**Background**

Owners of pickups and off-road vehicles cannot reach the roof rack or the back of the engine bay from the ground. They need a folding tire step: a platform that hangs on a wheel of the parked vehicle, is lifted off before driving and travels folded in the load bed.

**Goals**

- Carry a user of 136 kg (300 lb). Twice that load at the middle of the platform must leave no permanent set.
- Give both feet a grippy standing area at least 440 mm wide and 150 mm deep.
- Let the user change the standing height over at least 200 mm, in steps of no more than 100 mm. Ordinary spanners are acceptable for this.
- Let the user set the step to the tire's width by hand, without tools.
- Keep the platform within 8 degrees of level on every tire in the range.
- Fold by hand with less than 50 N, and stay folded while carried.

**Constraints**

- Tires: 245 to 315 mm wide and 650 to 840 mm in diameter. The step may touch only the tire, never the bodywork or the wheel.
- Folded size: at most 620 x 460 x 120 mm.
- Mass: at most 7.5 kg, since one person hangs it on the wheel.
- Environment: rain, mud and road salt; often stored wet.
- Any fasteners the owner handles must be standard metric sizes, so that lost ones can be replaced.
- Volume: 20,000 a year.
- Factory cost: at most 25 US dollars, packed. Processes and suppliers are open.

## Design

**Hanging a person beside a tire**

The user weighs 1,335 N and stands outboard of the wheel, so the step wants to tip away from it. Something must bear on the tread, something must lean on the outer sidewall, and something must hook behind the inner one.

A single arm over the crown is the lightest hook. But a user who stands 150 mm off its line twists it with 1,335 x 0.15 = 200 N m, and only a tube lying on rubber resists. I use two arms, 510 mm between axes, one on each side of the crown. The deck lies between them, so the user's weight does too. Two uprights hang from the arms and carry the platform, and a crossbar behind the tire joins the arms.

I assume that the tipping frame bears on the tire's outer shoulder, about 30 mm behind the uprights' axes, and that the sidewall's bulge meets the uprights 200 mm under the arms. The deck's centre is 162 mm in front of those axes, so the crossbar is pulled with 1,335 x 192 / 200 = 1.28 kN.

Taken as a beam on 510 mm supports, the crossbar sees 164 N m. Its 20.6 mm square tube with a 2.6 mm wall has a section modulus of about 937 mm³. That gives 175 MPa, and 349 MPa at twice the load. A 1.9 mm wall would reach about 435 MPa. I choose S355 steel, which just holds. Common aluminium tube yields near 240 MPa, loses strength at welds and costs more. The mass limit leaves room for steel and the cost limit favours it.

**Fitting every tire without a sloping deck**

A fixed hook for a 315 mm tire leaves 70 mm of slack on a 245 mm one. Over 200 mm that tilts the deck by 19 degrees. So the crossbar is a U whose legs slide in the arms, with seven holes 15 mm apart. The opening runs from 241 to 331 mm. The slack stays under 15 mm, or 4.3 degrees; a 30 mm pitch would allow 8.5.

Clevis pins with R-clips lock the legs without tools. The pin heads are inside and the clips outside, where the tread falls away. The arms are 25.4 mm square tube with a 1.6 mm wall. Their 22.2 mm bore leaves 1.56 mm of total play round a leg, for powder and the tube's weld seam. At the widest setting 78 mm of leg remains in the arm.

**Two hinges that load shuts**

Each arm turns on an M8 bolt 30 mm behind the upright's axis. With the bolt on that axis, the arm could not fold down beside the upright; with the offset, 4.6 mm stays between the tubes at 90 degrees. The arm's nose reaches 36 mm forward of the bolt, over the upright's capped top. When the tread lifts the long end, the nose comes down on the cap and stops the arm square. With the tread's push at the middle of the widest setting, the nose force is 667 x 148 / 36 = 2.7 kN, and the arm sees about 94 MPa at the bolt.

The platform could hang on diagonal struts, but those add two pieces and four joints, and they stand beside the user's feet. Instead, each leg of the rim ends in a bracket whose ears turn on a bolt through the upright. The rim's axis lies 33 mm below that bolt, and its square-cut end butts on the upright's front face. The couple is 667 x 0.162 = 108 N m a side, so the butt takes up to 108 / 0.033 = 3.3 kN. Load presses this stop shut too. The rim, 25.4 x 1.9 mm round tube, sees about 100 N m at the upright's face, which is 130 MPa even without help from the bracket. The uprights, 25.4 mm square with a 1.9 mm wall, see about 90 MPa.

Four cross holes 85 mm apart give 255 mm of height. In the top holes the folding ears must pass the top brackets, which are 30.6 mm wide over their cheeks. I set the ears 32.2 mm apart inside and press a boss in each to reach the upright. That leaves 0.8 mm a side before coating.

Nothing latches the folded step. A disc spring under each lock nut clamps its hinge with about 1 kN, and friction does the rest. I estimate 7 N m at the platform hinges for a friction coefficient of 0.3, against 5.8 N m from the platform's weight when level. The owner must reset the nuts after each height change: draw up until the spring is flat, then ease by a twelfth of a turn.

**The standing surface**

The deck is 1.9 mm mild steel, 495 x 176.5 mm, with pressed lugs 1.2 mm high. They stand 0.7 mm above the rim, so a boot meets them first. Two stiffeners of 20.6 mm square tube run under it from leg to leg. With a sole pressing equally on both at mid-span, each carries 667 x 0.485 / 4 = 81 N m. The rear one has a 1.5 mm wall and sees about 150 MPa at its drain hole, or 300 MPa with the sole on it alone.

The platform's middle lies only 14 mm from the front one, which takes most of a load there. With the same wall, twice the rating would bring it to 2 x 300 x 67 / 81 = 496 MPa. So it is cut from the crossbar's 2.6 mm tube, with its drain hole near one end. Even alone it then sees 2 x 162 N m on 937 mm³, or 346 MPa.

**Making 20,000 a year**

Uprights, arms and stiffeners are sawn from stock tube. The uprights and arms are drilled through both walls in a jig; the stiffeners' ends are notched to the rim. The rim and crossbar are each bent from one length, with centreline radii of 70 and 40 mm, and the crossbar is drilled after bending so that its legs' holes line up.

The volume pays for press tools. Both kinds of bracket come from progressive dies, and each has one shape for left and right. The top brackets are 2.28 mm S235; the lower ones, which take the butt couple, are 3.04 mm S355. The caps are blanked from the same 3.04 mm strip. The deck is blanked, then embossed in one stroke.

Everything steel that we make gets 80 microns of black powder after any welding. The 0.3 mm gap at each cheek still leaves 0.14 mm with both faces coated. Bolts, nuts, washers, disc springs, pins, clips and tube plugs are bought. The M8 x 55 bolts keep both tube walls on the plain shank; their spare ends stand about 10 mm past the nuts.

Assembly runs in this order: stiffeners, lower brackets and deck are welded to the rim, and a cap and top bracket to each upright. After coating, the plugs go in. The uprights are bolted between the ears, then the arms between the cheeks. The crossbar, pins and clips come last.

**Where it stands against the brief**

- **136 kg user:** to be tested. The frame's sums hold for an upright push on the arms, but not yet for the wedging on small tires named below. A small hard load beside a stiffener may dent the deck sheet below the rating; if it does, the sheet must be thicker than 1.9 mm.
- **Twice the load at the middle:** to be tested. Against a yield of 355 MPa the front stiffener sees at most 346, even if all the load comes on one foot. The crossbar sees 349, so it has only 2% in hand, and less if the frame bears further in than the outer shoulder. Just 3 mm uses it up, there or in the 200 mm from the arms down to the sidewall's bulge, so both have to be measured on tires before the crossbar's wall is settled. Away from the middle, twice the rating would still bend the step. A sole on the rear stiffener alone gives it about 300 MPa at the rating. With a foot centred 50 mm in from both edges at a front corner, I estimate up to 290 MPa in the rim.
- **Standing area:** met in size, 495 x 176.5 mm, with rounded front corners; the grip in the wet is to be tested.
- **Height:** met, 255 mm in steps of 85.
- **Width setting without tools:** met, with pins and clips.
- **Level within 8 degrees:** to be tested. Slack gives 4.3 degrees and bolt play up to 1.7, before the frame flexes.
- **Folding force under 50 N:** to be tested. At a friction of 0.3 the force is (7 + 5.8) / 0.27 = 47 N; above 0.33 it passes 50 N.
- **Stays folded:** missed, since it rests on friction alone. Below a coefficient of about 0.25 the platform can drop open on whoever carries it, so a captive strap must bind the rim, uprights and arms together. I still have to work out where it stows clear of the tire at every width, and how it holds the arms as well at the top height.
- **Tire widths:** to be tested. The openings run from 241 to 331 mm, but just under the arms the top brackets' cheeks reach about 33 mm into them, where a square shoulder may touch first. In that case the cheeks must be cut back.
- **Tire diameters and touching only the tire:** to be tested. On a 650 mm tire the arms sit on a slope of about 48 degrees and are wedged apart. Without friction that is 667 x tan 48° = 740 N an arm at the rating; what it does to the arms, uprights and crossbar, at twice the load too, has to be worked out before release. The inner bolt ends may also touch a square-shouldered tire.
- **Folded size:** met in the two lower height settings, at 556 x 416 x 95 mm. Missed in the upper two, where the platform stands up to about 496 and 581 mm. Will the buyer accept that the owner bolts it into a lower setting before stowing it?
- **Mass:** to be weighed with the strap and the crossbar's final wall; 7.0 kg with the present wall and before the strap.
- **Weather:** to be tested. Powder, zinc, drains and plugs serve it.
- **Standard metric fasteners:** met, M8 and 8 mm throughout.
- **Cost:** not costed. Stock steel tube, shared bracket shapes and bought hardware serve it, but material, work, coating, hardware and packing still have to be added up against the 25 dollars.

**Open in the hand**

The model that follows has no strap yet. The strap, the crossbar's wall, the wedging sum, the costing and the open tests hold up its release; the folded size awaits only the buyer's answer.

design.py (build123d, millimetres) builds the pieces and their assembly, and ends with product, the parts list, where each made piece names the folder of its shop programs. Its other words: bodies: what moves as one, the first standing still; joins: how the copies of a body hold; joints: a tree, each at 0 in the pose drawn; after: joints that move first; holds_by: the pair that keeps a setting, or hand, or load; loose: taken away before the rest moves; flexible: thin and springy; stops: copies that meet at the end of a range; order: each copy with the way it comes from, and how far; show: about six seconds of the product at work; stands: false if it is held, hung or bolted down; mounted: what a wall, door or bench holds; comes_out: pulls right out; bends: pressed aside as the other moves; carries: the load of its use; yearly: how many are made in a year; spec: the ratings, loads, sizes and flows of such a product; turn: leaves its place by turning.

FILE: design.py
"""Folding tire step: a platform that hangs beside a wheel from two arms across the tread."""
import math

from build123d import *


# Stock
TUBE, WALL, CORNER = 25.4, 1.9, 3  # 1 inch 14 gauge tube
ARM_WALL = 1.6  # 16 gauge: the bore has room for its weld seam beside the crossbar's leg
SLIM, CROSSBAR_WALL, STIFFENER_WALL = 20.637, 2.6, 1.5  # 13/16 inch square tube
STRIP, TOP_STRIP = 3.04, 2.28  # 11 gauge for lower brackets and caps, 13 gauge for top brackets
SHEET = 1.9  # 14 gauge, for the deck
HOLE = 8.5  # for M8 bolts and 8 mm pins
DRAIN = 4  # under the stiffeners and the uprights' feet

# Uprights
SPAN = 510  # between the axes of the uprights, of the arms and of the rim's legs
UPRIGHT_L = 356
FIRST_HOLE, HEIGHT_PITCH, HEIGHTS = 51, 85, 4

# Arms and crossbar
PIVOT_Y = 30  # the arm's bolt stands behind the upright, so that the tubes fold side by side
NOSE, ARM_REACH = 36, 187  # the arm before and behind its bolt
PIN_REACH = 173  # from the bolt to the depth pin
TIRE_WIDTH, DEPTH_PITCH, DEPTH_STEPS = 286, 15, 3  # opening as set, and three holes each way: 241 to 331
LEG_L, CROSSBAR_R = 215, 40

# Platform
RIM_REACH, RIM_R = 258, 70  # from the uprights' axes to the axis of the rim's front
RIM_DROP = 33  # the rim's axis under the height bolt
DECK_BACK, DECK_INSET = 74, 7.5  # from the uprights' axes, and from the rim's axis
DECK_CORNER = 2  # at the back
STIFFENERS = (95, 176)  # from the uprights' axes
STIFFENER_L, FRONT_DRAIN = 494, 215  # the front one bears the platform's middle, so its drain hole is near one end
LUG_L, LUG_W, LUG_H, LUG_SLOPE = 28, 8, 1.2, 35
LUG_INSET = SHEET * math.tan(math.radians(LUG_SLOPE / 2))  # the hollow under a lug is smaller by this
LUG_PITCH, ROW_PITCH, LUGS, ROWS, LUG_MARGIN = 45, 21, 11, 8, 4

# Brackets: channels. A cheek's corners are (along the web, up from the web, radius), a fold's are (out from the middle, up, inside radius)
CHEEK_GAP = 0.3  # two coats of powder, and play that the lock nut draws up
INSIDE = TUBE + 2 * CHEEK_GAP
TOP_L, TOP_H, TOP_BEND = 56, 61, 1.5 * TOP_STRIP  # the bends lie along the strip's grain
WEB_Y = TUBE / 2 + TOP_STRIP  # the web lies flat on the upright
TOP_CHEEK = [(TOP_L, 0, 0), (TOP_L, TOP_H, 15), (30, TOP_H, 8), (0, 36, 6), (0, 0, 0)]
TOP_FOLDS = [(INSIDE / 2, TOP_STRIP, TOP_BEND)]
TOP_HOLE = (TOP_L - TUBE / 2, WEB_Y + PIVOT_Y)
TOE_L, TOE_H, EAR_FRONT, EAR, LOWER_BEND = 73, 26, 38, 14, 9.5
BOSS_D, BOSS_H = 17, TOP_STRIP + 0.8  # bosses hold the ears so wide that they pass outside the top brackets
LEAN = math.radians(10)  # the cheeks lean out from the rim, up to a crease under the ears
FLOOR = TUBE / 2 * math.tan(math.pi / 4 - LEAN / 2) + CHEEK_GAP  # half the web
EAR_IN = INSIDE / 2 + BOSS_H
LOWER_FOLDS = [(FLOOR, STRIP, LOWER_BEND), (EAR_IN, STRIP + (EAR_IN - FLOOR) / math.tan(LEAN), LOWER_BEND)]
LOWER_HOLE = (0, STRIP + TUBE / 2 + RIM_DROP)
EAR_TOP, EAR_UNDER = LOWER_HOLE[1] + EAR, LOWER_HOLE[1] - EAR
LOWER_CHEEK = [(-TUBE / 2, 0, 0), (-TUBE / 2, EAR_UNDER, 8), (EAR, EAR_UNDER, 8), (EAR, EAR_TOP, 8), (-EAR_FRONT, EAR_TOP, 4),
               (-EAR_FRONT, TOE_H, 5), (-TOE_L, TOE_H, 8), (-TOE_L, 0, 0)]

# Bought parts
M8, M8_PITCH, HEX = 8, 1.25, 13
BOLT_L, BOLT_THREAD, BOLT_HEAD = 55, 22, 5.3  # ISO 4014: both tube walls bear on the plain shank; the spare end is left on
NUT_HEX, NUT_H, NUT_COLLAR = 6.8, 9.2, 12.2  # ISO 7040
WASHER_BORE, WASHER_D, WASHER_T = 8.4, 16, 1.6  # ISO 7089
DISC_BORE, DISC_D, DISC_T, DISC_H = 8.2, 16, 0.9, 1  # DIN 2093 A, as fitted; 1.25 high when free
PIN_D, PIN_L, PIN_HEAD, PIN_K, PIN_HOLE, PIN_END = 8, 32, 14, 3, 2, 3.5  # ISO 2341 B
CLIP_D, CLIP_L = 1.6, 36  # DIN 11024
PLUG_HEAD, PLUG_DEEP, PLUG_RIB, PLUG_SKIN = 4, 13, 1.2, 1.6

# Places
BOLT_Z = PLUG_HEAD + FIRST_HOLE
RIM_Z = BOLT_Z - RIM_DROP
CAP_Z = PLUG_HEAD + UPRIGHT_L
ARM_Z = CAP_Z + STRIP + TUBE / 2
TOP_Z = ARM_Z - TOP_HOLE[0]
PIN_Y, ARM_END = PIVOT_Y + PIN_REACH, PIVOT_Y + ARM_REACH
CLIP_X = (SPAN - TUBE) / 2 + PIN_L - PIN_END  # outside the arms, where the tread falls away
DECK_Y, DECK_Z = -(DECK_BACK + RIM_REACH - DECK_INSET) / 2, RIM_Z + SLIM / 2
CROSSBAR_Y = TUBE / 2 + TIRE_WIDTH + SLIM / 2
DECK_W, DECK_D, DECK_R = SPAN - 2 * DECK_INSET, RIM_REACH - DECK_INSET - DECK_BACK, RIM_R - DECK_INSET
HEIGHT_HOLES = [FIRST_HOLE + k * HEIGHT_PITCH for k in range(HEIGHTS)]
ARM_HOLES = [NOSE, NOSE + PIN_REACH]
DEPTH_HOLES = [CROSSBAR_Y - PIN_Y + k * DEPTH_PITCH for k in range(-DEPTH_STEPS, DEPTH_STEPS + 1)]
SIDES = (-1, 1)


def square_tube(size, wall):
    with BuildSketch() as section:
        RectangleRounded(size, size, CORNER)
        RectangleRounded(size - 2 * wall, size - 2 * wall, CORNER - wall, mode=Mode.SUBTRACT)
    return section.sketch


def drilled_tube(wall, length, holes):
    with BuildPart() as tube:
        extrude(square_tube(TUBE, wall), amount=length)
        with BuildSketch(Plane.YZ):
            with Locations([(0, z) for z in holes]):
                Circle(HOLE / 2)
        extrude(amount=TUBE, both=True, mode=Mode.SUBTRACT)
    return tube.part


def make_upright():
    return drilled_tube(WALL, UPRIGHT_L, HEIGHT_HOLES)


def make_cap():
    """Shuts the upright's top against rain; the arm's nose comes down flat on it."""
    with BuildPart() as cap:
        with BuildSketch():
            RectangleRounded(TUBE, TUBE, CORNER)
        extrude(amount=STRIP)
    return cap.part


def make_arm():
    return drilled_tube(ARM_WALL, NOSE + ARM_REACH, ARM_HOLES)


def make_crossbar():
    """A U behind the tire, whose legs slide in the arms."""
    with BuildPart() as bar:
        with BuildLine():
            FilletPolyline((-SPAN / 2, -LEG_L), (-SPAN / 2, 0), (SPAN / 2, 0), (SPAN / 2, -LEG_L), radius=CROSSBAR_R)
        with BuildSketch(Plane.XZ.offset(LEG_L)):
            with Locations((-SPAN / 2, 0)):
                add(square_tube(SLIM, CROSSBAR_WALL))
        sweep()
        with BuildSketch(Plane.YZ):
            with Locations([(-y, 0) for y in DEPTH_HOLES]):
                Circle(HOLE / 2)
        extrude(amount=SPAN, both=True, mode=Mode.SUBTRACT)
    return bar.part


def make_rim():
    """Its two ends butt on the uprights and hold the platform level."""
    with BuildPart() as rim:
        with BuildLine():
            FilletPolyline((-SPAN / 2, -TUBE / 2), (-SPAN / 2, -RIM_REACH), (SPAN / 2, -RIM_REACH), (SPAN / 2, -TUBE / 2), radius=RIM_R)
        with BuildSketch(Plane.XZ.offset(TUBE / 2)):
            with Locations((-SPAN / 2, 0)):
                Circle(TUBE / 2)
                Circle(TUBE / 2 - WALL, mode=Mode.SUBTRACT)
        sweep()
    return rim.part


def stiffener_tube(wall, drain):
    """Under the deck, notched to the rim; the hole in its underside vents and drains it."""
    with BuildPart() as tube:
        with BuildSketch(Plane.YZ):
            add(square_tube(SLIM, wall))
        extrude(amount=STIFFENER_L / 2, both=True)
        with BuildSketch(Plane.XZ):
            with GridLocations(SPAN, 0, 2, 1):
                Circle(TUBE / 2)
        extrude(amount=SLIM, both=True, mode=Mode.SUBTRACT)
        with BuildSketch():
            with Locations((drain, 0)):
                Circle(DRAIN / 2)
        extrude(amount=-SLIM, mode=Mode.SUBTRACT)
    return tube.part


def make_stiffener():
    return stiffener_tube(STIFFENER_WALL, 0)


def make_front_stiffener():
    """Cut from the crossbar's tube: it takes most of a load at the platform's middle."""
    return stiffener_tube(CROSSBAR_WALL, FRONT_DRAIN)


def lug(inset):
    """A pointed lens with sloping flanks: what two flat cones share."""
    radius = (LUG_L ** 2 + LUG_W ** 2) / (4 * LUG_W)
    run = LUG_H / math.tan(math.radians(LUG_SLOPE))
    with BuildPart() as lens:
        for side, mode in zip(SIDES, (Mode.ADD, Mode.INTERSECT)):
            with Locations((0, side * (radius - LUG_W / 2), LUG_H / 2)):
                Cone(radius - inset, radius - inset - run, LUG_H, mode=mode)
    return lens.part


def deck_outline(inset=0):
    with BuildSketch() as outline:
        Rectangle(DECK_W - 2 * inset, DECK_D - 2 * inset)
        fillet(outline.vertices().group_by(Axis.Y)[0], DECK_R - inset)
        fillet(outline.vertices().group_by(Axis.Y)[-1], DECK_CORNER)
    return outline.sketch


def lug_places():
    """Staggered rows that lean left and right in turn, and keep clear of the round corners."""
    places = [Pos((k - (LUGS - 1 - row % 2) / 2) * LUG_PITCH, ((ROWS - 1) / 2 - row) * ROW_PITCH) * Rot(Z=45 if row % 2 else -45)
              for row in range(ROWS) for k in range(LUGS - row % 2)]
    field = deck_outline(LUG_MARGIN).face()
    return [p for p in places if all(field.is_inside((p * Pos(end * LUG_L / 2, 0)).position) for end in SIDES)]


def make_deck():
    """Tread plate: each lug is pressed up from below."""
    places, raised, hollow = lug_places(), lug(0), lug(LUG_INSET)
    with BuildPart() as deck:
        extrude(deck_outline(), amount=SHEET)
        with Locations([Pos(Z=SHEET) * p for p in places]):
            add(raised)
        with Locations(places):
            add(hollow, mode=Mode.SUBTRACT)
    return deck.part


def rounded_polygon(corners):
    with BuildSketch() as shape:
        Polygon([(u, v) for u, v, _ in corners], align=None)
        for u, v, radius in corners:
            if radius:
                fillet(shape.vertices().sort_by_distance((u, v))[0], radius)
    return shape.sketch


def channel(cheek, folds, strip):
    """A strip folded to a U: the web lies on z = 0 and runs along x."""
    height = max(h for _, h, _ in cheek)
    half = [*folds, (folds[-1][0], height + strip, 0)]
    side, room = rounded_polygon(cheek), rounded_polygon(half + [(-y, z, radius) for y, z, radius in reversed(half)])
    with BuildPart() as bracket:
        with BuildSketch(Plane.YZ):
            add(room)
            offset(amount=strip)
            add(room, mode=Mode.SUBTRACT)
        extrude(amount=2 * height, both=True)
        with BuildSketch(Plane.XZ):
            add(side)
        extrude(amount=TUBE, both=True, mode=Mode.INTERSECT)
    return bracket.part


def make_top_bracket():
    """Wraps the upright's top; the arm swings between its cheeks."""
    with BuildPart() as bracket:
        add(channel(TOP_CHEEK, TOP_FOLDS, TOP_STRIP))
        with Locations(Plane.XZ * Pos(*TOP_HOLE)):
            Cylinder(HOLE / 2, 2 * TUBE, mode=Mode.SUBTRACT)
    return bracket.part


def make_lower_bracket():
    """Cradles the rim's end; its ears reach back to the height bolt, and their bosses rub on the upright."""
    with BuildSketch(Plane.XZ) as notch:  # over a toe, cut square to the leaning cheek
        with Locations((-TOE_L, 0)):
            Rectangle(TOE_L - EAR_FRONT, EAR_TOP, align=Align.MIN)
        add(rounded_polygon(LOWER_CHEEK), mode=Mode.SUBTRACT)
    toe = FLOOR + (TOE_H - STRIP) * math.tan(LEAN)
    with BuildPart() as bracket:
        add(channel(LOWER_CHEEK, LOWER_FOLDS, STRIP))
        for side in SIDES:
            extrude(Pos(Y=side * toe) * notch.sketch, 2 * STRIP, dir=(0, side, -math.tan(LEAN)), mode=Mode.SUBTRACT)
        for top, mode in ((INSIDE / 2, Mode.ADD), (INSIDE / 2 + STRIP, Mode.SUBTRACT)):
            with Locations([Pos(LOWER_HOLE[0], side * top, LOWER_HOLE[1]) * Rot(X=-side * 90) for side in SIDES]):
                Cone(BOSS_D / 2, BOSS_D / 2 + BOSS_H, BOSS_H, align=(Align.CENTER, Align.CENTER, Align.MIN), mode=mode)
        with Locations(Plane.XZ * Pos(*LOWER_HOLE)):
            Cylinder(HOLE / 2, 2 * TUBE, mode=Mode.SUBTRACT)
    return bracket.part


def hexagon(height):
    with BuildPart() as prism:
        Cylinder(HEX / math.sqrt(3), height, align=(Align.CENTER, Align.CENTER, Align.MIN))
        chamfer(prism.edges().filter_by(GeomType.CIRCLE), 0.9)
        with BuildSketch():
            RegularPolygon(HEX / 2, 6, major_radius=False)
        extrude(amount=height, mode=Mode.INTERSECT)
    return prism.part


def make_bolt():
    with BuildPart() as bolt:
        Cylinder(M8 / 2, BOLT_L, align=(Align.CENTER, Align.CENTER, Align.MAX))
        chamfer(bolt.edges().sort_by(Axis.Z)[0], 0.6)
        add(hexagon(BOLT_HEAD))
    return bolt.part


def make_nut():
    with BuildPart() as nut:
        Cylinder(NUT_COLLAR / 2, NUT_H, align=(Align.CENTER, Align.CENTER, Align.MIN))
        fillet(nut.edges().sort_by(Axis.Z)[-1], 1)
        add(hexagon(NUT_HEX))
        Hole(M8 / 2)
    return nut.part


def make_washer():
    with BuildPart() as washer:
        Cylinder(WASHER_D / 2, WASHER_T, align=(Align.CENTER, Align.CENTER, Align.MIN))
        Hole(WASHER_BORE / 2)
    return washer.part


def make_disc_spring():
    """Pressed nearly flat by the lock nut, it draws the cheeks onto their tube with 1 kN, also as the coat beds in."""
    with BuildPart() as disc:
        with BuildSketch(Plane.XZ):
            Polygon((DISC_D / 2, 0), (DISC_D / 2, DISC_T), (DISC_BORE / 2, DISC_H), (DISC_BORE / 2, DISC_H - DISC_T), align=None)
        revolve(axis=Axis.Z)
    return disc.part


def make_depth_pin():
    with BuildPart() as pin:
        Cylinder(PIN_D / 2, PIN_L, align=(Align.CENTER, Align.CENTER, Align.MAX))
        end = pin.faces().sort_by(Axis.Z)[0]
        chamfer(end.edges(), 0.8, 2, reference=end)
        Cylinder(PIN_HEAD / 2, PIN_K, align=(Align.CENTER, Align.CENTER, Align.MIN))
        chamfer(pin.faces().sort_by(Axis.Z)[-1].edges(), 1)
        with Locations(Location((0, 0, PIN_END - PIN_L), (90, 0, 0))):
            Cylinder(PIN_HOLE / 2, 2 * PIN_D, mode=Mode.SUBTRACT)
    return pin.part


def make_r_clip():
    """The straight leg lies on the x axis in the pin's cross hole; the wavy leg grips the pin."""
    grip = (PIN_D + CLIP_D) / 2 + 0.05
    loop, bend, y = 2.4 * CLIP_D, 2 * CLIP_D, 3.2 * CLIP_D
    x = math.sqrt((grip + bend) ** 2 - y ** 2)
    back = -x - math.sqrt((bend + loop) ** 2 - (y - loop) ** 2)
    f, g = loop / (loop + bend), grip / (grip + bend)
    tip = CLIP_L + back - loop - CLIP_D / 2
    with BuildPart() as clip:
        with BuildLine():
            Line((tip, 0), (back, 0))
            a = TangentArc((back, 0), (back + f * (-x - back), loop + f * (y - loop)), tangent=(-1, 0))
            b = TangentArc(a @ 1, (-g * x, g * y), tangent=a % 1)
            c = TangentArc(b @ 1, (g * x, g * y), tangent=b % 1)
            TangentArc(c @ 1, (x + 0.77 * bend, y - 0.64 * bend), tangent=c % 1)
        with BuildSketch(Plane.YZ.offset(tip)):
            Circle(CLIP_D / 2)
        sweep()
    return clip.part


def ribbed_plug(wall):
    """Its head stands on the tube's end at z = 0; four ribs grip the bore."""
    bore = TUBE - 2 * wall  # the ribs are moulded oversize, and drawn as the tube bends them
    sleeve = bore - 2 * PLUG_RIB
    with BuildPart() as plug:
        with BuildSketch():
            RectangleRounded(TUBE, TUBE, CORNER)
        extrude(amount=PLUG_HEAD)
        fillet(plug.faces().sort_by(Axis.Z)[-1].edges(), PLUG_SKIN)
        with BuildSketch(*[Plane.XY.offset(-PLUG_DEEP * k / 4.6) for k in (1, 2, 3, 4)]):
            RectangleRounded(bore, bore, CORNER - wall)
        extrude(amount=0.9)
        Box(sleeve, sleeve, PLUG_DEEP, align=(Align.CENTER, Align.CENTER, Align.MAX))
        Box(sleeve - 2 * PLUG_SKIN, sleeve - 2 * PLUG_SKIN, PLUG_DEEP, align=(Align.CENTER, Align.CENTER, Align.MAX), mode=Mode.SUBTRACT)
    return plug.part


def make_plug():
    """The upright's foot; what rains in at the height holes runs out through it."""
    with BuildPart() as plug:
        add(ribbed_plug(WALL))
        Hole(DRAIN / 2)
    return plug.part


def make_arm_plug():
    return ribbed_plug(ARM_WALL)


def across(side, y, z, out):
    """On a cross hole, so far out from the tube's axis, with z pointing outward."""
    return Pos(side * (SPAN / 2 + out), y, z) * Rot(Y=side * 90)


if __name__ == "__main__":
    upright, cap, arm = make_upright(), make_cap(), make_arm()
    top_bracket, lower_bracket = make_top_bracket(), make_lower_bracket()
    bolt, nut, washer, disc = make_bolt(), make_nut(), make_washer(), make_disc_spring()
    pin, clip, plug, arm_plug = make_depth_pin(), make_r_clip(), make_plug(), make_arm_plug()
    xs = [side * SPAN / 2 for side in SIDES]
    pivots = [(side, y, z, INSIDE / 2 + strip) for y, z, strip in ((0, BOLT_Z, STRIP), (PIVOT_Y, ARM_Z, TOP_STRIP)) for side in SIDES]
    outer = [across(side, y, z, seat) for side, y, z, seat in pivots]
    inner = [across(side, y, z, -seat) * Rot(X=180) for side, y, z, seat in pivots]
    assembly = Compound(children=[
        *[Pos(x, 0, PLUG_HEAD) * upright for x in xs],  # Upright
        *[Pos(x, 0, CAP_Z) * cap for x in xs],  # Cap
        *[Pos(x, -WEB_Y, TOP_Z) * Rot(-90, 0, -90) * top_bracket for x in xs],  # Top bracket
        *[Pos(x, PIVOT_Y - NOSE, ARM_Z) * Rot(X=-90) * arm for x in xs],  # Arm
        Pos(0, CROSSBAR_Y, ARM_Z) * make_crossbar(),  # Crossbar-1
        Pos(0, 0, RIM_Z) * make_rim(),  # Rim-1
        Pos(0, -STIFFENERS[0], RIM_Z) * make_stiffener(),  # Stiffener-1
        Pos(0, -STIFFENERS[1], RIM_Z) * make_front_stiffener(),  # Front stiffener-1
        Pos(0, DECK_Y, DECK_Z) * make_deck(),  # Deck-1
        *[Pos(x, 0, BOLT_Z - LOWER_HOLE[1]) * Rot(Z=90) * lower_bracket for x in xs],  # Lower bracket
        *[seat * Pos(Z=WASHER_T) * bolt for seat in outer],  # Bolt
        *[seat * washer for seat in outer + inner],  # Washer
        *[seat * Pos(Z=WASHER_T) * disc for seat in inner],  # Disc spring
        *[seat * Pos(Z=WASHER_T + DISC_H) * nut for seat in inner],  # Lock nut
        *[across(side, PIN_Y, ARM_Z, -TUBE / 2) * Rot(X=180) * pin for side in SIDES],  # Depth pin
        *[Pos(side * CLIP_X, PIN_Y, ARM_Z) * Rot(90, 90, 0) * clip for side in SIDES],  # R-clip
        *[Pos(x, 0, PLUG_HEAD) * Rot(X=180) * plug for x in xs],  # Plug
        *[Pos(x, PIVOT_Y - NOSE, ARM_Z) * Rot(X=90) * arm_plug for x in xs],  # Arm plug
    ])

RATING = 1335  # newtons: 300 lb
HOOK_PULL = RATING * (PIVOT_Y - DECK_Y) / 200  # the sidewall's bulge meets the uprights 200 under the arms
ARM_FOLD = 90 + math.degrees((PIVOT_Y - TUBE) / ARM_REACH)  # the arm's end meets the upright
PLATFORM_FOLD = 90 + math.degrees((RIM_DROP - TUBE) / (RIM_REACH - RIM_R / 2))  # the rim's corner meets the upright
PLAY = (TUBE - 2 * ARM_WALL - SLIM) / 2  # round a leg in its arm
SLIDE_IN = ARM_END + CROSSBAR_R - CROSSBAR_Y - math.sqrt(2 * PLAY * (CROSSBAR_R - SLIM / 2))  # the bend meets the arm's mouth
SLIDE_OUT = ARM_END + LEG_L - CROSSBAR_Y + PLAY  # the legs leave the arms
HEIGHT_OFF, HEIGHT_TOP = -BOLT_Z - EAR, TOP_Z - BOLT_Z - BOSS_D / 2 - TOP_STRIP  # off the uprights' feet; bosses against the top brackets
UNSCREW = 360 * (BOLT_L + NUT_H) / M8_PITCH
PULL = 45  # clips and pins are drawn so far
BEHIND, ABOVE, BEFORE, BELOW = [0, 1, 0], [0, 0, 1], [0, -1, 0], [0, 0, -1]
NUTS_OFF, BOLTS_OUT = {"left nut": UNSCREW, "right nut": UNSCREW}, {"left bolt": BOLT_L, "right bolt": BOLT_L}
CLIPS_OFF, PINS_OUT = {"left clip": PULL, "right clip": PULL}, {"left pin": PULL, "right pin": PULL}


def copies(name, *numbers):
    return [f"{name}-{n}" for n in numbers]


def bolting(n, side):
    """Bolt n goes in from outside; its nut is drawn up until the disc spring is flat, and eased by a twelfth of a turn."""
    return [{"put": [f"Washer-{n}"], "from": [side, 0, 0], "travel": 10}, {"put": [f"Bolt-{n}"], "from": [side, 0, 0], "travel": 60},
            *[{"put": [copy], "from": [-side, 0, 0], "travel": 30} for copy in (f"Washer-{n + 4}", f"Disc spring-{n}", f"Lock nut-{n}")]]


def resetting(keepers, pins, setting):
    """Keepers off, pins out, on to other holes, pins in, keepers on."""
    moves = [keepers, pins, setting, dict.fromkeys(pins, 0), dict.fromkeys(keepers, 0)]
    return [{"move": move, "seconds": 0.7 if move is setting else 0.3} for move in moves]


HANDS = list(zip((1, 2), SIDES, ("left", "right")))
POWDER = "black paint"  # gloss powder coat
product = {
    "name": "Folding tire step",
    "yearly": 20000,

    "pieces": {
        "Upright": {"folder": "upright", "material": "structural steel S355", "finish": POWDER},
        "Cap": {"folder": "cap", "material": "structural steel S355", "finish": POWDER},
        "Top bracket": {"folder": "top_bracket", "material": "mild steel S235", "finish": POWDER},
        "Arm": {"folder": "arm", "material": "structural steel S355", "finish": POWDER},
        "Crossbar": {"folder": "crossbar", "material": "structural steel S355", "finish": POWDER},
        "Rim": {"folder": "rim", "material": "structural steel S355", "finish": POWDER},
        "Stiffener": {"folder": "stiffener", "material": "structural steel S355", "finish": POWDER},
        "Front stiffener": {"folder": "front_stiffener", "material": "structural steel S355", "finish": POWDER},
        "Deck": {"folder": "deck", "material": "mild steel S235", "finish": POWDER},
        "Lower bracket": {"folder": "lower_bracket", "material": "structural steel S355", "finish": POWDER},
        "Bolt": {"bought": "hexagon bolt ISO 4014 M8 x 55, class 8.8, zinc-plated", "material": "bolt steel 23MnB4", "finish": "zinc steel", "grams": 27,
                 "threads": [{"male": True, "d": M8, "pitch": M8_PITCH, "from": [0, 0, BOLT_THREAD - BOLT_L], "to": [0, 0, -BOLT_L]}]},
        "Washer": {"bought": "ISO7089 M8", "finish": "zinc steel"},
        "Disc spring": {"bought": "disc spring DIN 2093 A, 16 x 8.2 x 0.9, 1010 N, zinc flake", "material": "spring steel 51CrV4", "finish": "zinc steel", "grams": 1},
        "Lock nut": {"bought": "ISO7040 M8", "finish": "zinc steel"},
        "Depth pin": {"bought": "clevis pin ISO2341 B 8 x 32, 2 mm cross hole, zinc-plated", "material": "free-cutting steel", "finish": "zinc steel", "grams": 16},
        "R-clip": {"bought": "R-clip 1.6 mm, for 6 to 8 mm pin, DIN11024, zinc-plated", "material": "spring steel", "finish": "zinc steel", "grams": 1.3, "flexible": True},
        "Plug": {"bought": "ribbed plug for 1 inch square tube, 14 gauge, with drain hole", "material": "polyethylene", "finish": "black plastic", "grams": 3.7},
        "Arm plug": {"bought": "ribbed plug for 1 inch square tube, 16 gauge", "material": "polyethylene", "finish": "black plastic", "grams": 3.7},
    },
    "bodies": {
        "uprights": copies("Upright", 1, 2) + copies("Cap", 1, 2) + copies("Top bracket", 1, 2),
        "platform": ["Rim-1", "Deck-1", "Stiffener-1", "Front stiffener-1"] + copies("Lower bracket", 1, 2),
        **{f"{hand} bolt": [f"Bolt-{n}", f"Washer-{n}"] for n, _, hand in HANDS},
        **{f"{hand} nut": [f"Lock nut-{n}", f"Disc spring-{n}", f"Washer-{n + 4}"] for n, _, hand in HANDS},  # they come off one by one
        "arms": copies("Arm", 1, 2) + copies("Arm plug", 1, 2),
        "crossbar": ["Crossbar-1"],
        **{f"{hand} pin": [f"Depth pin-{n}"] for n, _, hand in HANDS},
        **{f"{hand} clip": [f"R-clip-{n}"] for n, _, hand in HANDS},
    },
    "joins": [  # MIG: the deck is stitched from below, a cap along its rear edge, a top bracket along its lower edge and the upright's rear corners
        ["Deck-1", "Rim-1", "weld"],
        *[join for tube in ("Stiffener-1", "Front stiffener-1") for join in ([tube, "Rim-1", "weld"], ["Deck-1", tube, "weld"])],
        *[join for n in (1, 2) for join in (
            [f"Lower bracket-{n}", "Rim-1", "weld"], [f"Cap-{n}", f"Upright-{n}", "weld"], [f"Top bracket-{n}", f"Upright-{n}", "weld"],
            [f"Plug-{n}", f"Upright-{n}", "press"], [f"Arm plug-{n}", f"Arm-{n}", "press"])],
    ],
    "joints": [
        {"name": "platform", "type": "turn-slide", "on": "uprights", "moves": "platform", "at": [0, 0, BOLT_Z], "axis": ABOVE, "about": [-1, 0, 0],
         "range": {"slide": [HEIGHT_OFF, HEIGHT_TOP], "turn": [0, PLATFORM_FOLD]}, "comes_out": True,
         "after": {**NUTS_OFF, **BOLTS_OUT},  # only to slide to other holes: it folds on its bolts, at every height
         "holds_by": ["Lower bracket-1", "Upright-1"]},
        *[{"name": f"{hand} bolt", "type": "slide", "on": "platform", "moves": f"{hand} bolt", "at": [side * SPAN / 2, 0, BOLT_Z],
           "axis": [side, 0, 0], "range": [0, BOLT_L], "comes_out": True, "after": {f"{hand} nut": UNSCREW}} for _, side, hand in HANDS],
        *[{"name": f"{hand} nut", "type": "screw", "on": f"{hand} bolt", "moves": f"{hand} nut", "at": [side * SPAN / 2, 0, BOLT_Z],
           "axis": [-side, 0, 0], "pitch": M8_PITCH, "range": [0, UNSCREW], "comes_out": True} for _, side, hand in HANDS],
        {"name": "arm fold", "type": "hinge", "on": "uprights", "moves": "arms", "at": [0, PIVOT_Y, ARM_Z], "axis": [-1, 0, 0],
         "range": [0, ARM_FOLD], "holds_by": ["Top bracket-1", "Arm-1"]},
        *[{"name": f"{hand} clip", "type": "slide", "on": "arms", "moves": f"{hand} clip", "at": [side * CLIP_X, PIN_Y, ARM_Z],
           "axis": BEFORE, "range": [0, PULL], "loose": True} for _, side, hand in HANDS],  # a clip springs over its pin
        *[{"name": f"{hand} pin", "type": "slide", "on": "arms", "moves": f"{hand} pin", "at": [side * SPAN / 2, PIN_Y, ARM_Z],
           "axis": [-side, 0, 0], "range": [0, PULL], "comes_out": True, "after": {f"{hand} clip": PULL}} for _, side, hand in HANDS],
        {"name": "depth", "type": "slide", "on": "arms", "moves": "crossbar", "at": [SPAN / 2, PIN_Y, ARM_Z], "axis": BEHIND,
         "range": [SLIDE_IN, SLIDE_OUT], "comes_out": True, "after": {**CLIPS_OFF, **PINS_OUT}, "holds_by": ["Depth pin-1", "Crossbar-1"]},
    ],
    "stops": [
        {"joint": "platform.slide", "at": HEIGHT_TOP, "between": ["Lower bracket-1", "Top bracket-1"]},
        {"joint": "platform.turn", "at": 0, "between": ["Lower bracket-1", "Upright-1"]},
        {"joint": "platform.turn", "at": PLATFORM_FOLD, "between": ["Rim-1", "Upright-1"]},
        {"joint": "depth", "at": SLIDE_IN, "between": ["Crossbar-1", "Arm-1"]},
        {"joint": "arm fold", "at": 0, "between": ["Arm-1", "Cap-1"]},
        {"joint": "arm fold", "at": ARM_FOLD, "between": ["Arm-1", "Upright-1"]},
    ],
    "bends": [[f"R-clip-{n}", f"Depth pin-{n}"] for n in (1, 2)],
    "order": [
        {"put": ["Rim-1"]},
        {"put": ["Front stiffener-1"], "from": BEHIND, "travel": 200},
        {"put": ["Stiffener-1"], "from": BEHIND, "travel": 120},
        {"put": copies("Lower bracket", 1, 2), "from": BELOW, "travel": 70},
        {"put": ["Deck-1"], "from": ABOVE, "travel": 60},  # each weldment is coated before plugs and bolts go in
        *[step for n, side, hand in HANDS for step in (
            {"group": f"{hand} upright", "steps": [{"put": [f"Upright-{n}"]}, {"put": [f"Cap-{n}"], "from": ABOVE, "travel": 20},
                                                   {"put": [f"Top bracket-{n}"], "from": BEFORE, "travel": 70},
                                                   {"put": [f"Plug-{n}"], "from": BELOW, "travel": 20}]},
            {"put": [f"@{hand} upright"], "from": BEHIND, "travel": 50}, *bolting(n, side))],
        *[step for n, side, hand in HANDS for step in (
            {"group": f"{hand} arm", "steps": [{"put": [f"Arm-{n}"]}, {"put": [f"Arm plug-{n}"], "from": BEFORE, "travel": 20}]},
            {"put": [f"@{hand} arm"], "from": ABOVE, "travel": 40}, *bolting(n + 2, side))],
        {"put": ["Crossbar-1"], "from": BEHIND, "travel": 150},
        *[{"put": [f"Depth pin-{n}"], "from": [-side, 0, 0], "travel": PULL} for n, side, _ in HANDS],
        {"put": copies("R-clip", 1, 2), "from": BEFORE, "travel": PULL},
    ],
    "show": [
        *resetting(CLIPS_OFF, PINS_OUT, {"depth": -DEPTH_STEPS * DEPTH_PITCH}),
        *resetting(NUTS_OFF, BOLTS_OUT, {"platform.slide": HEIGHT_HOLES[-1] - FIRST_HOLE}),
        {"move": {"platform.turn": 90}, "seconds": 0.8},
        {"move": {"arm fold": 90}, "seconds": 0.8},
        {"move": {"platform.turn": 0, "arm fold": 0}, "seconds": 1},
    ],
    "carries": [{"on": ["Deck-1"], "newtons": RATING}],
    "stands": False,
    "mounted": copies("Arm", 1, 2) + copies("Upright", 1, 2),  # the tire bears the arms on its tread and the uprights on its sidewall
    "spec": {"size": [556, 590, 388], "grams": 7000, "loads": [  # the user, and the tire's push on the hook and on each arm
        {"on": "Deck-1", "newtons": RATING, "way": BELOW, "at": [0, DECK_Y, DECK_Z + SHEET]},
        {"on": "Crossbar-1", "newtons": HOOK_PULL, "way": BEHIND, "at": [0, CROSSBAR_Y - SLIM / 2, ARM_Z]},
        {"on": "Arm-1", "newtons": RATING / 2, "way": ABOVE, "at": [-SPAN / 2, (TUBE + TIRE_WIDTH) / 2, ARM_Z - TUBE / 2]}]},
}
